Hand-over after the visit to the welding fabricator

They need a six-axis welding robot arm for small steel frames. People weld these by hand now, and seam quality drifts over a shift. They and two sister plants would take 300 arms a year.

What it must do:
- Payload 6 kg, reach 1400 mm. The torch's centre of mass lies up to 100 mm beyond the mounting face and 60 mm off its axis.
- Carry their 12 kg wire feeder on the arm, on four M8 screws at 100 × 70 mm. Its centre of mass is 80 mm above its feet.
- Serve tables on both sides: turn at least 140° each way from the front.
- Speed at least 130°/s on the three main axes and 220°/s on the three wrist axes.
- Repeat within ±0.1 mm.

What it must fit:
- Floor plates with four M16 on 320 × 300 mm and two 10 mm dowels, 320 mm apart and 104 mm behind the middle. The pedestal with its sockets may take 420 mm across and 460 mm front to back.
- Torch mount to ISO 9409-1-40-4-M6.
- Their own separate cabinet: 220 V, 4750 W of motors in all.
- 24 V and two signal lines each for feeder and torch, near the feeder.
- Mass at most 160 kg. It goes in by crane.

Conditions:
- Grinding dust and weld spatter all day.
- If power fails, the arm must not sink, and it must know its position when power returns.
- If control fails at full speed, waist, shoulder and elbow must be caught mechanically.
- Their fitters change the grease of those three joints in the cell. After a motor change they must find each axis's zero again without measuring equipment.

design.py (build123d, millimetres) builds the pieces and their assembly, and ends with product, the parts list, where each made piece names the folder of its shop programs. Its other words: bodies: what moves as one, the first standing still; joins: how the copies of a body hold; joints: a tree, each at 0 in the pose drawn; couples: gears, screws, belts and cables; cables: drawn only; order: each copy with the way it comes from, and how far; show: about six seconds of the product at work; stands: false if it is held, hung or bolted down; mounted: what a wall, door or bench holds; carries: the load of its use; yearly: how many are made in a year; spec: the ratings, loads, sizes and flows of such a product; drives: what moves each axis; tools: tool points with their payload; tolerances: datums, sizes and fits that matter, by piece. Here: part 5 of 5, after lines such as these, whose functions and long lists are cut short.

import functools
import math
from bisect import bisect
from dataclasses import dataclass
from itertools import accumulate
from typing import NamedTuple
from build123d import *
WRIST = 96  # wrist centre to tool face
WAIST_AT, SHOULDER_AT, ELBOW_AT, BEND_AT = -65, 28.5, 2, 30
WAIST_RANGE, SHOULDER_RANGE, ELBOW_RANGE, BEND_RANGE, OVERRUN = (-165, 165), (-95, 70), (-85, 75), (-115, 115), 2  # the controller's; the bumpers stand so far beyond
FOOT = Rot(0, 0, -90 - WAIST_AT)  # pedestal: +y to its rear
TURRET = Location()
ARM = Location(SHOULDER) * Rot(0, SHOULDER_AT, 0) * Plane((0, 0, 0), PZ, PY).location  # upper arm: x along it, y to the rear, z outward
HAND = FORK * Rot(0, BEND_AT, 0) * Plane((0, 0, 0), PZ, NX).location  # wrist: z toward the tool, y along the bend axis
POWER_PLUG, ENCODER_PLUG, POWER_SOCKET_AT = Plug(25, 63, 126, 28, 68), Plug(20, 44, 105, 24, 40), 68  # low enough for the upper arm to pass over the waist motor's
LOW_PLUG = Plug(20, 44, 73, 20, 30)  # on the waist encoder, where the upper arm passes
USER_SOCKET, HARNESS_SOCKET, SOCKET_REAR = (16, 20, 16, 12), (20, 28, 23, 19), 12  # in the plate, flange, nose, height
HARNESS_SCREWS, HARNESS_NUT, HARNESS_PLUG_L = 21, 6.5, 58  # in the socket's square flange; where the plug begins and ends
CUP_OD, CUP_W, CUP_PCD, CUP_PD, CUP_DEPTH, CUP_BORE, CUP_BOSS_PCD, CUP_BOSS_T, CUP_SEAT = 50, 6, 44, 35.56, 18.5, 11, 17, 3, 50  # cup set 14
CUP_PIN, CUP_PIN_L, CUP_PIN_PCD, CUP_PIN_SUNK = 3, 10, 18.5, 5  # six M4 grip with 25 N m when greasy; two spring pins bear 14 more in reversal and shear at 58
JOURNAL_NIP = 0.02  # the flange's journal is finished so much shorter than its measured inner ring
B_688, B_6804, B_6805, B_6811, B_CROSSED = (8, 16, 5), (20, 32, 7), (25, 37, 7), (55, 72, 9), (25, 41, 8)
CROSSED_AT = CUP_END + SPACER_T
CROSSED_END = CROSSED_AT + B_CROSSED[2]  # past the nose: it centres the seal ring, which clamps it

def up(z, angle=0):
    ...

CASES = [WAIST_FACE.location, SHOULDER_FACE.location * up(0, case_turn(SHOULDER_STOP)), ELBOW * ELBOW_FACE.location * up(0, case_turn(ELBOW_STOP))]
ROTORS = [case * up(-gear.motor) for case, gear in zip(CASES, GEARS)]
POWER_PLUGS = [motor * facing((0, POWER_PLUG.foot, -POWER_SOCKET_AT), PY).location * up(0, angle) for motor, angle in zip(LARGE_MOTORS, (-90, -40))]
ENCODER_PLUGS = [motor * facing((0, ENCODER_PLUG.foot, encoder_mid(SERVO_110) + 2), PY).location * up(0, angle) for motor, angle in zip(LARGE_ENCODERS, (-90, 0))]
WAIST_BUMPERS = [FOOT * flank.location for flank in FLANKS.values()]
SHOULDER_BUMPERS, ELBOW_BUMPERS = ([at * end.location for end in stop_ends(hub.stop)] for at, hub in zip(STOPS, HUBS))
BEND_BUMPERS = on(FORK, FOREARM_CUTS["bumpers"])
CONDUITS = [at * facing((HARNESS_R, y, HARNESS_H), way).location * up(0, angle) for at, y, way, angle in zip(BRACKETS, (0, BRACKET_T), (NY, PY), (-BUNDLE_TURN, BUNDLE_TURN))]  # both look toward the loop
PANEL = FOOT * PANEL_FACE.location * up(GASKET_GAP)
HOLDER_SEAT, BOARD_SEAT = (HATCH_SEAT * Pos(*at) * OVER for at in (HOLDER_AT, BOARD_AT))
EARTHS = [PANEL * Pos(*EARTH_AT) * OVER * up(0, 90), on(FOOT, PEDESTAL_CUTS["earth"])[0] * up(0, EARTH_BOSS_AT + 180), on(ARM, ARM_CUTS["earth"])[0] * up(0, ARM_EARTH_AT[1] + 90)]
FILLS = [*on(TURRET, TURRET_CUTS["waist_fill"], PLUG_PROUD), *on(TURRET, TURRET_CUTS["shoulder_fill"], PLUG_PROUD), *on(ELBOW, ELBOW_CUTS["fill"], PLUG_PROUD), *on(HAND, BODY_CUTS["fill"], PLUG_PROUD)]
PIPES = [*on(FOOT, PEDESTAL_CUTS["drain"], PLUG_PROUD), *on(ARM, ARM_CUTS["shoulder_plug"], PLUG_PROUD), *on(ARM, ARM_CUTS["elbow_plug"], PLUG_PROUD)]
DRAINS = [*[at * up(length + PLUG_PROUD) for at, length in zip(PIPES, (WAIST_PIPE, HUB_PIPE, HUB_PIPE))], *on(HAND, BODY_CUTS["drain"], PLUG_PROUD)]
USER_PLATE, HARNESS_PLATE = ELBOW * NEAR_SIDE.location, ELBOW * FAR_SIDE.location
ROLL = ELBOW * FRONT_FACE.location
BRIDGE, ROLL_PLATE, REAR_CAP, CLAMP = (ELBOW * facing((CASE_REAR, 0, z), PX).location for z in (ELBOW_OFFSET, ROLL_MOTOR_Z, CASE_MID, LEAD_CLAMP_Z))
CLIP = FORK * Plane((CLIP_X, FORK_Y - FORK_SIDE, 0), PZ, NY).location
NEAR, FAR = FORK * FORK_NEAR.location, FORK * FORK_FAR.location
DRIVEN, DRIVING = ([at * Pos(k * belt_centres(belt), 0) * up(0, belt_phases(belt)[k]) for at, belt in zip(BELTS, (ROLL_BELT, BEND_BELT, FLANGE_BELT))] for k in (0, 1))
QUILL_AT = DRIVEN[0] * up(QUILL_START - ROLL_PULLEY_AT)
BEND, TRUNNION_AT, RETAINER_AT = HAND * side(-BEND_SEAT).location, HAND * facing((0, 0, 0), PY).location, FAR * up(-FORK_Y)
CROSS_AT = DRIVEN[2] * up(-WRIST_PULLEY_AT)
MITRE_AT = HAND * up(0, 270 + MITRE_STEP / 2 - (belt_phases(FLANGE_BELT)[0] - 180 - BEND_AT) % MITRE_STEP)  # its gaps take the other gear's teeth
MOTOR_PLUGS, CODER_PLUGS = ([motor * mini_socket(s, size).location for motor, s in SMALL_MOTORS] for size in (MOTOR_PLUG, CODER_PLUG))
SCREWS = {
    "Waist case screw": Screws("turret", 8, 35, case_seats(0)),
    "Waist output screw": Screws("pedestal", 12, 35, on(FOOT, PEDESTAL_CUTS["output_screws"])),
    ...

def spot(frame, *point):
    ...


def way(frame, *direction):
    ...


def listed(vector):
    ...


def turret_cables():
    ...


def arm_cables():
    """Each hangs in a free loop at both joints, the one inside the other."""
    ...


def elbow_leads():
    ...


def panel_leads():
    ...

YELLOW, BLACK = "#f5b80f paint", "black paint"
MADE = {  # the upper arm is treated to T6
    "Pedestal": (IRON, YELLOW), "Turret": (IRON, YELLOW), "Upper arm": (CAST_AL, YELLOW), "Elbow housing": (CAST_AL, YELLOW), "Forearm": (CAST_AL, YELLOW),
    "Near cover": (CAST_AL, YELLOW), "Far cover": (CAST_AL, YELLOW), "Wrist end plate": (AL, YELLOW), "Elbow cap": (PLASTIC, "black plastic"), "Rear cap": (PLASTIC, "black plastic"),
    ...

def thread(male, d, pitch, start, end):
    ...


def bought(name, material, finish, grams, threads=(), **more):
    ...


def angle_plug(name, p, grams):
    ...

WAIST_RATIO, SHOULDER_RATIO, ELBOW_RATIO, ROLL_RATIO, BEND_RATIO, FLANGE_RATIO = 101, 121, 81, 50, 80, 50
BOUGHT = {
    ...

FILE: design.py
    "Waist encoder plug": angle_plug("servo encoder plug, angled, low, 7 poles", LOW_PLUG, 35),
    "Shoulder encoder plug": angle_plug("servo encoder plug, angled, 7 poles", ENCODER_PLUG, 60),
    "Motor plug": bought("servo power plug, keyed, 6 poles, 250 V 9 A", "PA6", "black plastic", 3),
    "Encoder plug": bought("servo encoder plug, flat, keyed, 7 poles, 30 V 1 A", "PA6", "grey plastic", 2),
    "User socket": bought("circular panel socket M16, push-pull, 6 poles, 48 V 4 A", "brass", "chrome", 14, [thread(True, USER_SOCKET[0], 1, (0, 0, 0), (0, 0, -SOCKET_REAR))]),
    "Harness socket": bought("circular flange socket M23, coded, 19 poles, 250 V, 3 of 10 A and 16 of 8 A", "brass", "chrome", 35, [thread(True, HARNESS_SOCKET[2], 1, (0, 0, HARNESS_SOCKET[3]), (0, 0, HARNESS_NUT))]),
    "Harness plug": bought("circular plug M23, coded, 19 poles, 250 V, 3 of 10 A and 16 of 8 A", "zinc", "chrome", 80, [thread(False, HARNESS_SOCKET[2], 1, (0, 0, HARNESS_NUT), (0, 0, HARNESS_SOCKET[3]))]),
}


def named(name, *numbers):
    return [f"{name}-{k}" for k in numbers or range(1, len(SCREWS[name].seats) + 1)]


def washers(name):
    return named(f"{name} washer", *range(1, len(SCREWS[f"{name} screw"].seats) + 1))


def first(*names):
    return [f"{name}-1" for name in names]


def motor(name, k=1):
    return [f"{name} servo {part}-{k}" for part in ("stator", "brake", "encoder")]


def whole_motor(name, k=1):
    return [*motor(name, k), f"{name} servo rotor-{k}"]


def rings(name, k=1):
    return [f"{name} bearing {ring} ring-{k}" for ring in ("inner", "outer")]


BODIES = {
    "pedestal": first("Pedestal"),
    "turret": [*first("Turret", "Waist reducer case", "Shoulder reducer case", "Waist case O-ring", "Shoulder case O-ring"), *motor("Large"), *motor("Large", 2), *named("Large servo O-ring", 1, 2), "Harness bracket-2",
               "Harness gland-2", "Harness gland nut-2", *first("Deck grommet", "Pocket grommet", "Shoulder stop"), *named("Fill plug", 1, 2), *named("Large bumper", 3, 4), *named("Cable gland", 1, 2, 3, 4), *named("Power plug", 1, 2), *first("Waist encoder plug", "Shoulder encoder plug")],
    "upper arm": [*first("Upper arm", "Shoulder reducer output", "Elbow reducer output", "Shoulder output O-ring", "Elbow output O-ring", "Shoulder lid", "Elbow lid"), *named("Drain plug", 2, 3), *named("Cable gland", 5, 6, 7, 8),
                  *named("Gland nut", 1, 2, 3, 4), *named("Hub drain pipe", 1, 2), *named("Lid grommet", 1, 2), *washers("Shoulder output"), *washers("Elbow output"), "Earth terminal-3", "Earth washer-3"],
    "elbow": [*first("Elbow housing", "Elbow reducer case", "Elbow case O-ring", "Elbow servo O-ring", "Elbow cap", "Rear cap", "User plate", "Harness plate", "Collar", "Bearing bridge", "Roll motor plate", "Roll reducer case", "Roll belt", "Roll seal",
                     "Collar bearing outer ring", "Bridge bearing outer ring", "Port plug", "Elbow stop", "Shaft sleeve", "Lead clamp"), "Fill plug-3", *motor("Elbow"), *motor("Roll"), *named("Small bumper", 1, 2), *named("Bridge dowel", 1, 2),
              *named("Motor plug", 1, 2), *named("Encoder plug", 1, 2), *named("User socket", 1, 2), *named("Harness socket", 1, 2), *named("Harness plug", 1, 2)],
    "forearm": [*first("Forearm", "Near cover", "Far cover", "Wrist end plate", "Roll shaft", "Guard tube", "Bearing retainer", "Roll reducer output", "Bend reducer ring", "Bend belt", "Flange belt", "Bend seal", "Blanking plug",
                       "Collar bearing inner ring", "Support bearing outer ring", "Dust seal", "Guard bush", "P-clip band", "P-clip liner"), *motor("Wrist"), *motor("Wrist", 2), *named("Wrist motor plate", 1, 2), *named("End plate dowel", 1, 2),
                *named("Motor plug", 3, 4), *named("Encoder plug", 3, 4), *washers("Stem"), *named("Bend bumper", 1, 2)],
    "wrist": [*first("Wrist body", "Trunnion", "Wrist nose", "Seal ring", "Bend reducer output", "Circular spline", "Flange seal", "Support bearing inner ring", "Flange bearing outer ring", "Cross shaft seal"), *named("Shaft bearing outer ring", 1, 2, 3, 4), *named("Circlip", 1, 2),
              "Fill plug-4", "Drain plug-4"],
    "flange": [*first("Tool flange", "Flexspline", "Flexspline spacer", "Flange bearing inner ring"), *named("Flexspline pin", 1, 2)],
    "waist rotor": first("Large servo rotor", "Waist input gear", "Shaft key"),
    "shoulder rotor": ["Large servo rotor-2", "Shoulder input gear-1", "Shaft key-2"],
    "elbow rotor": ["Elbow servo rotor-1", "Elbow input gear-1", "Shaft key-3"],
    "roll input": first("Roll reducer input", "Roll input shaft", "Roll pulley", "Bridge bearing inner ring"),
    "roll rotor": first("Roll servo rotor", "Roll motor pulley"),
    "bend input": first("Bend reducer input", "Wrist pulley"),
    "bend rotor": ["Wrist servo rotor-1", "Wrist pulley-3"],
    "mitre shaft": [*first("Mitre shaft", "Wave generator"), "Mitre gear-2", *named("Shaft bearing inner ring", 3, 4)],
    "cross shaft": [*first("Cross shaft", "Mitre gear"), "Wrist pulley-2", *named("Shaft bearing inner ring", 1, 2)],
    "flange rotor": ["Wrist servo rotor-2", "Wrist pulley-4"],
}
for name, s in SCREWS.items():
    for k, copy in enumerate(named(name)):
        BODIES[s.body if isinstance(s.body, str) else s.body[k]].append(copy)

def hinge(name, on_body, frame, moves=None, limits=None, pose=0, sense=1):
    return {"name": name, "type": "hinge", "on": on_body, "moves": moves or name, "at": listed(frame.position), "axis": [round(sense * v, 6) for v in way(frame)], **({"range": [v - pose for v in limits]} if limits else {})}


def put(names, frame, travel, sense=1):
    """Comes along the frame's z."""
    return {"put": [names] if isinstance(names, str) else names, "from": [round(sense * v, 6) for v in way(frame)], "travel": travel}


def drive_in(name, *numbers, travel=0):
    s = SCREWS[name]
    return put(named(name, *numbers), s.seats[numbers[0] - 1 if numbers else 0], travel or s.length + 25)


def group(name, base, *steps_):
    return {"group": name, "steps": [{"put": [base] if isinstance(base, str) else base}, *steps_]}


def geared_motor(k, name, size, number, seal):
    """The motor with its key, input gear and O-ring."""
    return group(f"{name} motor", whole_motor(size, number), put(f"Shaft key-{k + 1}", ROTORS[k] * Rot(0, 90, 0), 15), put(seal, ROTORS[k], 70), put(f"{name} input gear-1", ROTORS[k], 45), drive_in("Input gear screw", k + 1, travel=110))


def sealed_reducer(k, name):
    return group(f"{name} reducer", first(f"{name} reducer case", f"{name} reducer output"), put(f"{name} case O-ring-1", CASES[k], 20, -1), put(f"{name} output O-ring-1", CASES[k], 10))


def belted(name, pulleys, face):
    """The belt is laid round both flanged pulleys, and the three go on together; then the motor plate is drawn back in its slots."""
    return [group(f"{name} belt", pulleys, {"put": [f"{name} belt-1"], "in_place": "wound"}), put(f"@{name} belt", face, 30)]


def wrist_drive(k, name, face):
    """A wrist motor on its plate, both pulleys and the belt."""
    return [group(f"{name} motor", whole_motor("Wrist", k), put(f"Wrist motor plate-{k}", face, 30), drive_in(f"{name} motor screw", travel=90), plug_in(2 + k)), put(f"@{name} motor", face, 90), drive_in(f"{name} plate screw"),
            *belted(name, named("Wrist pulley", k, k + 2), face), drive_in("Wrist pulley screw", k, travel=8), drive_in("Wrist pulley screw", k + 2, travel=8)]


def plug_in(k):
    return put([f"Motor plug-{k}", f"Encoder plug-{k}"], MOTOR_PLUGS[k - 1], 6)


def bracket(k, name):
    return group(name, f"Harness bracket-{k}", put(f"Harness gland-{k}", CONDUITS[k - 1], 20), put(f"Harness gland nut-{k}", CONDUITS[k - 1], 12, -1))


def bumpers(name, places, number=1):
    return [put(f"{name} bumper-{k}", at, 12) for k, at in enumerate(places, number)]


def lid(k, name):
    return group(name, f"{name}-1", put(f"Lid grommet-{k}", ARM, 12), put(named("Cable gland", 3 + 2 * k, 4 + 2 * k), ARM, 20), put(named("Gland nut", 2 * k - 1, 2 * k), ARM, 10, -1))


ORDER = [
    {"put": ["Pedestal-1"]},
    bracket(1, "lower bracket"), put("@lower bracket", FOOT, 230), drive_in("Lower bracket screw"), *bumpers("Large", WAIST_BUMPERS),
    put("Drum grommet-1", PIPES[0], 15), put("Waist drain pipe-1", PIPES[0], 110), put("Drain plug-1", PIPES[0], 15), put("Earth terminal-2", FOOT, 20), put("Earth washer-2", FOOT, 20), drive_in("Pedestal earth screw"),
    put("Harness shelf-1", FOOT, 100), drive_in("Shelf screw"),
    sealed_reducer(0, "Waist"), bracket(2, "upper bracket"),
    group("turret", "Turret-1", put("@Waist reducer", CASES[0], 40), drive_in("Waist case screw"), put("@upper bracket", CASES[0], 40), drive_in("Upper bracket screw"), put(named("Cable gland", 1, 2, 3, 4), TURRET, 20),
          {"put": ["Deck grommet-1"], "path": [[0, 0, 10], [60, 0, 0]]}, {"put": ["Pocket grommet-1"], "path": [[-15, 0, 0], [0, -40, 0]]}, put("Fill plug-1", FILLS[0], 15), put("Fill plug-2", FILLS[1], 15)),
    put("@turret", TURRET, 120), drive_in("Waist output screw", travel=200),
    geared_motor(0, "Waist", "Large", 1, "Large servo O-ring-1"), put("@Waist motor", TURRET, 200), drive_in("Waist motor screw", travel=220),
    sealed_reducer(1, "Shoulder"), put("@Shoulder reducer", CASES[1], 60), drive_in("Shoulder case screw"), put("Shoulder stop-1", CASES[1], 30), drive_in("Shoulder stop screw"), *bumpers("Large", SHOULDER_BUMPERS, 3),
    geared_motor(1, "Shoulder", "Large", 2, "Large servo O-ring-2"), put("@Shoulder motor", CASES[1], 140, -1), drive_in("Shoulder motor screw", travel=220),
    *[put(plug, at, 18) for plug, at in zip(named("Power plug", 1, 2) + first("Waist encoder plug", "Shoulder encoder plug"), POWER_PLUGS + ENCODER_PLUGS)],
    put("Upper arm-1", ARM, 40), put(washers("Shoulder output"), ARM, 70), drive_in("Shoulder output screw", travel=105),
    put("Earth terminal-3", ARM, 70), put("Earth washer-3", ARM, 70), drive_in("Arm earth screw", travel=75),
    sealed_reducer(2, "Elbow"), geared_motor(2, "Elbow", "Elbow", 1, "Elbow servo O-ring-1"),
    group("elbow", "Elbow housing-1", put("@Elbow reducer", CASES[2], 50), drive_in("Elbow case screw"), put("Elbow stop-1", CASES[2], 30), drive_in("Elbow stop screw"), *bumpers("Small", ELBOW_BUMPERS),
          put("@Elbow motor", CASES[2], 150, -1), drive_in("Elbow motor screw", travel=160), plug_in(1), put("Port plug-1", USER_PLATE, 15), put("Fill plug-3", FILLS[2], 15)),
    put("@elbow", ARM, 40, -1), put(washers("Elbow output"), ARM, 60), drive_in("Elbow output screw", travel=90), put(named("Hub drain pipe", 1, 2), ARM, 70), put(named("Drain plug", 2, 3), ARM, 15),
    lid(1, "Shoulder lid"), put("@Shoulder lid", ARM, 35), lid(2, "Elbow lid"), put("@Elbow lid", ARM, 40), drive_in("Lid screw"),
    group("roll reducer", first("Roll reducer case", "Roll reducer output", "Roll reducer input"), put("Roll input shaft-1", QUILL_AT, 15), drive_in("Roll input screw", travel=190)),
    put("@roll reducer", ROLL, 215), put("Shaft sleeve-1", BRIDGE, 170),
    group("roll shaft", "Roll shaft-1", put("Guard tube-1", ROLL, 60, -1)), put("@roll shaft", ROLL, 240),
    put("Collar-1", ROLL, 80), drive_in("Collar screw"), put(rings("Collar"), ROLL, 35), put("Roll seal-1", ROLL, 20),
    group("roll motor", whole_motor("Roll"), put("Roll motor plate-1", ROLL_PLATE, 40), drive_in("Roll motor screw", travel=110), plug_in(2)), put("@roll motor", ROLL_PLATE, 140), drive_in("Roll plate screw"),
    put(named("Bridge dowel", 1, 2), BRIDGE, 15), group("bridge", "Bearing bridge-1", put(rings("Bridge"), BRIDGE, 15)), put("@bridge", BRIDGE, 40), drive_in("Bridge screw"), *belted("Roll", first("Roll pulley", "Roll motor pulley"), BRIDGE),
    drive_in("Roll pulley screw", 1, travel=8), drive_in("Roll pulley screw", 2, travel=8), put("Guard bush-1", BRIDGE, 12), put("Lead clamp-1", BRIDGE, 40), drive_in("Lead clamp screw"),
    put("Forearm-1", ROLL, 30), put(washers("Stem"), ROLL, 380), drive_in("Stem screw", travel=440), put("Blanking plug-1", ROLL, 20),  # each washer goes in on its screw
    put(first("P-clip band", "P-clip liner"), CLIP, 90), drive_in("Clip screw", travel=95), *bumpers("Bend", BEND_BUMPERS),
    group("mitre shaft", "Mitre shaft-1", put(rings("Shaft", 3), HAND, 25, -1), put(rings("Shaft", 4), HAND, 25)),
    group("cross shaft", "Cross shaft-1", put(rings("Shaft", 1), CROSS_AT, 25, -1)),
    group("trunnion", "Trunnion-1", put("@cross shaft", CROSS_AT, 50), put("Cross shaft seal-1", CROSS_AT, 35), put(rings("Shaft", 2), CROSS_AT, 30), put("Circlip-1", CROSS_AT, 25), put("Mitre gear-1", CROSS_AT, 15, -1), drive_in("Mitre gear screw", 1, travel=10)),
    group("nose", "Wrist nose-1", put(rings("Flange"), HAND, 15), put("Seal ring-1", HAND, 10), drive_in("Seal ring screw"), put("Flange seal-1", HAND, 10), put("Tool flange-1", HAND, 25),
          put("Flexspline spacer-1", HAND, 40, -1), put("Flexspline-1", HAND, 40, -1), put(named("Flexspline pin", 1, 2), HAND, 45, -1), drive_in("Flexspline screw", travel=45), put("Circular spline-1", HAND, 20, -1), drive_in("Spline screw")),
    group("wrist", "Wrist body-1", put("Mitre gear-2", BEND, 55), put("@mitre shaft", HAND, 40), put("Circlip-2", HAND, 20), drive_in("Mitre gear screw", 2, travel=40),
          put("Wave generator-1", HAND, 15), drive_in("Wave generator screw", travel=8), put("@nose", HAND, 25), drive_in("Nose screw"), put("Fill plug-4", FILLS[3], 15), put("Drain plug-4", DRAINS[3], 15)),
    put("@wrist", ROLL, 110),
    put(first("Bend reducer ring", "Bend reducer output", "Bend reducer input"), BEND, 35), drive_in("Bend output screw"), put("Dust seal-1", NEAR, 35),
    put("@trunnion", CROSS_AT, 45), drive_in("Trunnion screw"),
    group("retainer", "Bearing retainer-1", put("Bend seal-1", CROSS_AT, 20)), put("@retainer", CROSS_AT, 35), drive_in("Retainer screw"), put(rings("Support"), CROSS_AT, 30),
    *wrist_drive(1, "Bend", NEAR), *wrist_drive(2, "Flange", FAR),
    put(named("End plate dowel", 1, 2), NEAR, 15), put("Wrist end plate-1", NEAR, 30), drive_in("End plate screw"), drive_in("Bend ring screw"),
    put("Near cover-1", NEAR, 35), drive_in("Near cover screw"), put("Far cover-1", FAR, 35), drive_in("Far cover screw"),
    put("Elbow cap-1", USER_PLATE, 95), drive_in("Elbow cap screw", travel=100), put("Rear cap-1", REAR_CAP, 45), drive_in("Rear cap screw", travel=70),
    group("user plate", "User plate-1", put(named("User socket", 1, 2), USER_PLATE, 20)), put("@user plate", USER_PLATE, 20), drive_in("User plate screw"),
    group("harness plate", "Harness plate-1", put(named("Harness socket", 1, 2), HARNESS_PLATE, 20), drive_in("Harness socket screw")),
    put("@harness plate", HARNESS_PLATE, 20), drive_in("Harness plate screw"), put(named("Harness plug", 1, 2), HARNESS_PLATE, 20),
    group("connector plate", "Connector plate-1", put(named("Inlet", 1, 2), PANEL, 30), drive_in("Inlet screw"), put("Earth terminal-1", EARTHS[0], 20), put("Earth washer-1", EARTHS[0], 20), drive_in("Plate earth screw")),
    put("Plate gasket-1", PANEL, 10), put("@connector plate", PANEL, 40), drive_in("Connector plate screw"),
    group("battery hatch", "Battery hatch-1", put("Cell holder-1", HOLDER_SEAT, 10), drive_in("Holder screw"), put(named("Backup cell", 1, 2), HOLDER_SEAT, 20),
          put(named("Standoff", 1, 2, 3, 4), BOARD_SEAT, 15), put("Battery board-1", BOARD_SEAT, 15), drive_in("Board screw")),
    put("Hatch gasket-1", PANEL, 10), put("@battery hatch", PANEL, 40), drive_in("Hatch screw"),
]
PRESSED = [
    ("Collar bearing inner ring-1", "Roll shaft-1"), ("Collar bearing outer ring-1", "Collar-1"), ("Bridge bearing inner ring-1", "Roll input shaft-1"), ("Bridge bearing outer ring-1", "Bearing bridge-1"),
    ("Support bearing inner ring-1", "Trunnion-1"), ("Support bearing outer ring-1", "Bearing retainer-1"), ("Flange bearing inner ring-1", "Tool flange-1"), ("Flange bearing outer ring-1", "Wrist nose-1"),
    *[(f"Shaft bearing {ring} ring-{k}", seat) for k in (1, 2, 3, 4) for ring, seat in zip(("inner", "outer"), first("Cross shaft", "Trunnion") if k < 3 else first("Mitre shaft", "Wrist body"))],
    ("Roll seal-1", "Collar-1"), ("Bend seal-1", "Bearing retainer-1"), ("Flange seal-1", "Seal ring-1"), ("Cross shaft seal-1", "Trunnion-1"), ("Dust seal-1", "Forearm-1"), ("Guard bush-1", "Guard tube-1"),
    *[(f"{pin}-{k}", f"{seat}-1") for pin, seat in (("End plate dowel", "Forearm"), ("Bridge dowel", "Elbow housing"), ("Flexspline pin", "Tool flange")) for k in (1, 2)],
    *[(f"{plug} plug-{k}", motor_) for plug in ("Motor", "Encoder") for k, motor_ in enumerate(first("Elbow servo encoder", "Roll servo encoder") + named("Wrist servo encoder", 1, 2), 1)],  # each is held by its own latch
]
SNAPPED = [("Blanking plug-1", "Forearm-1"), ("Deck grommet-1", "Turret-1"), ("Pocket grommet-1", "Turret-1"), ("Circlip-1", "Trunnion-1"), ("Circlip-2", "Wrist body-1"), ("Drum grommet-1", "Pedestal-1"), ("Lid grommet-1", "Shoulder lid-1"), ("Lid grommet-2", "Elbow lid-1"), *[(f"Backup cell-{k}", "Cell holder-1") for k in (1, 2)]]


def axis_drive(joint, size, k, rated, peak, speed, **more):
    return {"joint": joint, "by": [f"{size} servo stator-{k}", f"{size} servo rotor-{k}"], "rated": rated, "peak": peak, "speed": speed, "brake": True, **more}


def reducer(follows, joint, ratio, *between):
    return {"follows": follows, "drive": joint, "ratio": ratio, "between": first(*between), "unit": True}


product = {
    "name": "Six-axis welding robot arm, 6 kg, 1400 mm",
    "yearly": 300,
    "pieces": {
        **{name: {"folder": name.lower().replace(" ", "_"), "material": material, "finish": finish} for name, (material, finish) in MADE.items()},
        **BOUGHT,
        **{name: {"bought": f"{s.standard} M{s.m}x{s.length}", **({"finish": YELLOW} if s.painted else {})} for name, s in SCREWS.items()},
    },
    "bodies": BODIES,
    # Screws are class 12.9 and set with thread locker; covers, lids, side plates and the wrist's flanges are bedded in liquid gasket; neither is listed
    "joins": [*([*pair, "press"] for pair in PRESSED), *([*pair, "snap"] for pair in SNAPPED), ["Guard tube-1", "Roll shaft-1", "glue"], ["Shaft sleeve-1", "Elbow housing-1", "glue"]],
    "joints": [  # the ranges are the controller's; the lugs and the wrist's nose meet their bumpers 2 degrees beyond them, and all else stays clear while these give
        hinge("waist", "pedestal", TURRET, "turret", WAIST_RANGE, WAIST_AT),
        hinge("shoulder", "turret", CASES[1], "upper arm", SHOULDER_RANGE, SHOULDER_AT),
        hinge("elbow", "upper arm", CASES[2], "elbow", ELBOW_RANGE, ELBOW_AT),
        hinge("roll", "elbow", ROLL, "forearm", (-180, 180)),
        hinge("bend", "forearm", RETAINER_AT, "wrist", BEND_RANGE, BEND_AT),
        hinge("flange", "wrist", HAND * up(WRIST), "flange", (-360, 360)),
        hinge("waist rotor", "turret", ROTORS[0], sense=-1), hinge("shoulder rotor", "turret", ROTORS[1]), hinge("elbow rotor", "elbow", ROTORS[2]),
        hinge("roll input", "elbow", DRIVEN[0], sense=-1), hinge("roll rotor", "elbow", DRIVING[0], sense=-1),
        hinge("bend input", "forearm", DRIVEN[1], sense=-1), hinge("bend rotor", "forearm", DRIVING[1], sense=-1),
        hinge("mitre shaft", "wrist", MITRE_AT), hinge("cross shaft", "wrist", CROSS_AT), hinge("flange rotor", "forearm", DRIVING[2]),
    ],
    "couples": [
        reducer("waist rotor", "waist", -WAIST_RATIO, "Waist input gear", "Waist reducer output"),
        reducer("shoulder rotor", "shoulder", SHOULDER_RATIO, "Shoulder input gear", "Shoulder reducer output"),
        reducer("elbow rotor", "elbow", -ELBOW_RATIO, "Elbow input gear", "Elbow reducer output"),
        reducer("roll input", "roll", -ROLL_RATIO, "Roll reducer input", "Roll reducer output"),
        {"follows": "roll rotor", "drive": "roll input", "between": first("Roll motor pulley", "Roll pulley"), "belt": "Roll belt-1"},
        reducer("bend input", "bend", -BEND_RATIO, "Bend reducer input", "Bend reducer output"),
        {"follows": "bend rotor", "drive": "bend input", "between": named("Wrist pulley", 3, 1), "belt": "Bend belt-1"},
        reducer("mitre shaft", "flange", -FLANGE_RATIO, "Wave generator", "Flexspline"),
        {"follows": "cross shaft", "drive": "mitre shaft", "ratio": -1, "between": named("Mitre gear", 1, 2)},
        {"follows": "flange rotor", "drive": "cross shaft", "between": named("Wrist pulley", 4, 2), "belt": "Flange belt-1"},  # the rotor also follows the bend, turn for turn
    ],
    "drives": [
        axis_drive("waist", "Large", 1, 480, 1400, 163), axis_drive("shoulder", "Large", 2, 412, 1029, 148), axis_drive("elbow", "Elbow", 1, 154, 412, 223),
        axis_drive("roll", "Roll", 1, 25, 56, 250), axis_drive("bend", "Wrist", 1, 17, 43, 270), axis_drive("flange", "Wrist", 2, 7, 23, 337, **{"with": "bend"}),
    ],
    "tools": [{"on": "Tool flange-1", "at": listed(spot(HAND, 0, 0, WRIST)), "payload_kg": 6}],
    # The cabinet (left out) holds the six servo drives, the 24 V supply and the safety relay; its stop buttons cut the drives and drop the brakes.
    # Inlet-1: three phases and earth for each motor, 220 V from its drive, which is fused in the cabinet; waist and shoulder take two poles a phase; 24 V 3 A for the brakes, one switched output each.
    # Earth: from Inlet-1 one lead each to plate, pedestal and upper arm, the last a core of the arm power cable; turret, elbow and forearm are earthed through the bare seats of their motors.
    # Inlet-2: 5 V 1 A and one serial pair for each encoder, to its drive; 24 V 2 A and four lines for the user sockets.
    # Backup: 3.6 V 0.3 mA from two cells, each through a fuse and a diode of the battery board, to the battery pair of every encoder at Inlet-2.
    # Waist and shoulder: 6 A, 18 A peak, brake 0.6 A; each a power cable of 4 x 1.5 + 2 x 0.5 mm2 (d 9) and an encoder cable of 3 pairs (d 6), to its two plugs.
    # Elbow 3 A (9 peak), roll 1.3 A (4), bend and flange 0.9 A (2.8), brakes 0.4 A: the arm power and arm signal cables (d 10) to the harness sockets on the elbow,
    # and from there an orange power lead and a green encoder lead (d 4; the elbow's power d 5) to the two plugs of each motor.
    # Power socket: 12 phases, earth, 4 brakes and their return. Signal socket: 5 V, backup and 4 serial pairs, and for both user sockets 24 V and two lines each. Each uses 18 of its 19 poles.
    # Twist between clamps: the arm cables 180 degrees a metre each way at most, the wrist leads 360, as they are rated.
    # The cables are pulled through the links with their contacts crimped on, which are then clicked into the plugs; the order leaves that out
    "cables": [*turret_cables(), *arm_cables(), *elbow_leads(), *panel_leads()],
    "order": ORDER,
    "show": [
        {"move": {"waist": 40, "shoulder": -48, "elbow": -20, "bend": -85}, "seconds": 1.6},
        {"move": {"waist": 55, "shoulder": -56, "elbow": -12, "roll": 25, "bend": -92, "flange": 60}, "seconds": 1, "steady": True},
        {"move": {"waist": 75, "shoulder": -56, "elbow": -12, "roll": -25, "bend": -92, "flange": 150}, "seconds": 1.2, "steady": True},
        {"move": {"waist": 90, "shoulder": -48, "elbow": -20, "roll": -50, "bend": -120, "flange": 360}, "seconds": 1.2, "steady": True},
        {"move": {"waist": 0, "shoulder": 0, "elbow": 0, "roll": 0, "bend": 0, "flange": 0}, "seconds": 1.8},
    ],
    "carries": [{"on": ["Elbow housing-1"], "newtons": 120}, {"on": ["Tool flange-1"], "newtons": 60}],  # wire feeder and torch
    "tolerances": {"Tool flange": {"datums": [[0, CUP_BORE / 2 + 1, CROSSED_AT + JOURNAL_NIP], [B_CROSSED[0] / 2, 0, CROSSED_END - 1], [0, -CUP_PIN_PCD / 2, CROSSED_AT + 1]],
                                   "features": [{"at": [B_CROSSED[0] / 2 + 1, 0, CROSSED_END], "place": JOURNAL_NIP / 2}]}},  # the bearing's shoulder, from the journal's end
    "stands": False,
    "mounted": ["Pedestal-1"],  # on four M16 anchors and two dowels, which belong to the floor
    "spec": {"grams": 140000, "volts": 220, "watts": 4750, "mates": [["Tool flange-1", "PCD 40"]]},
}
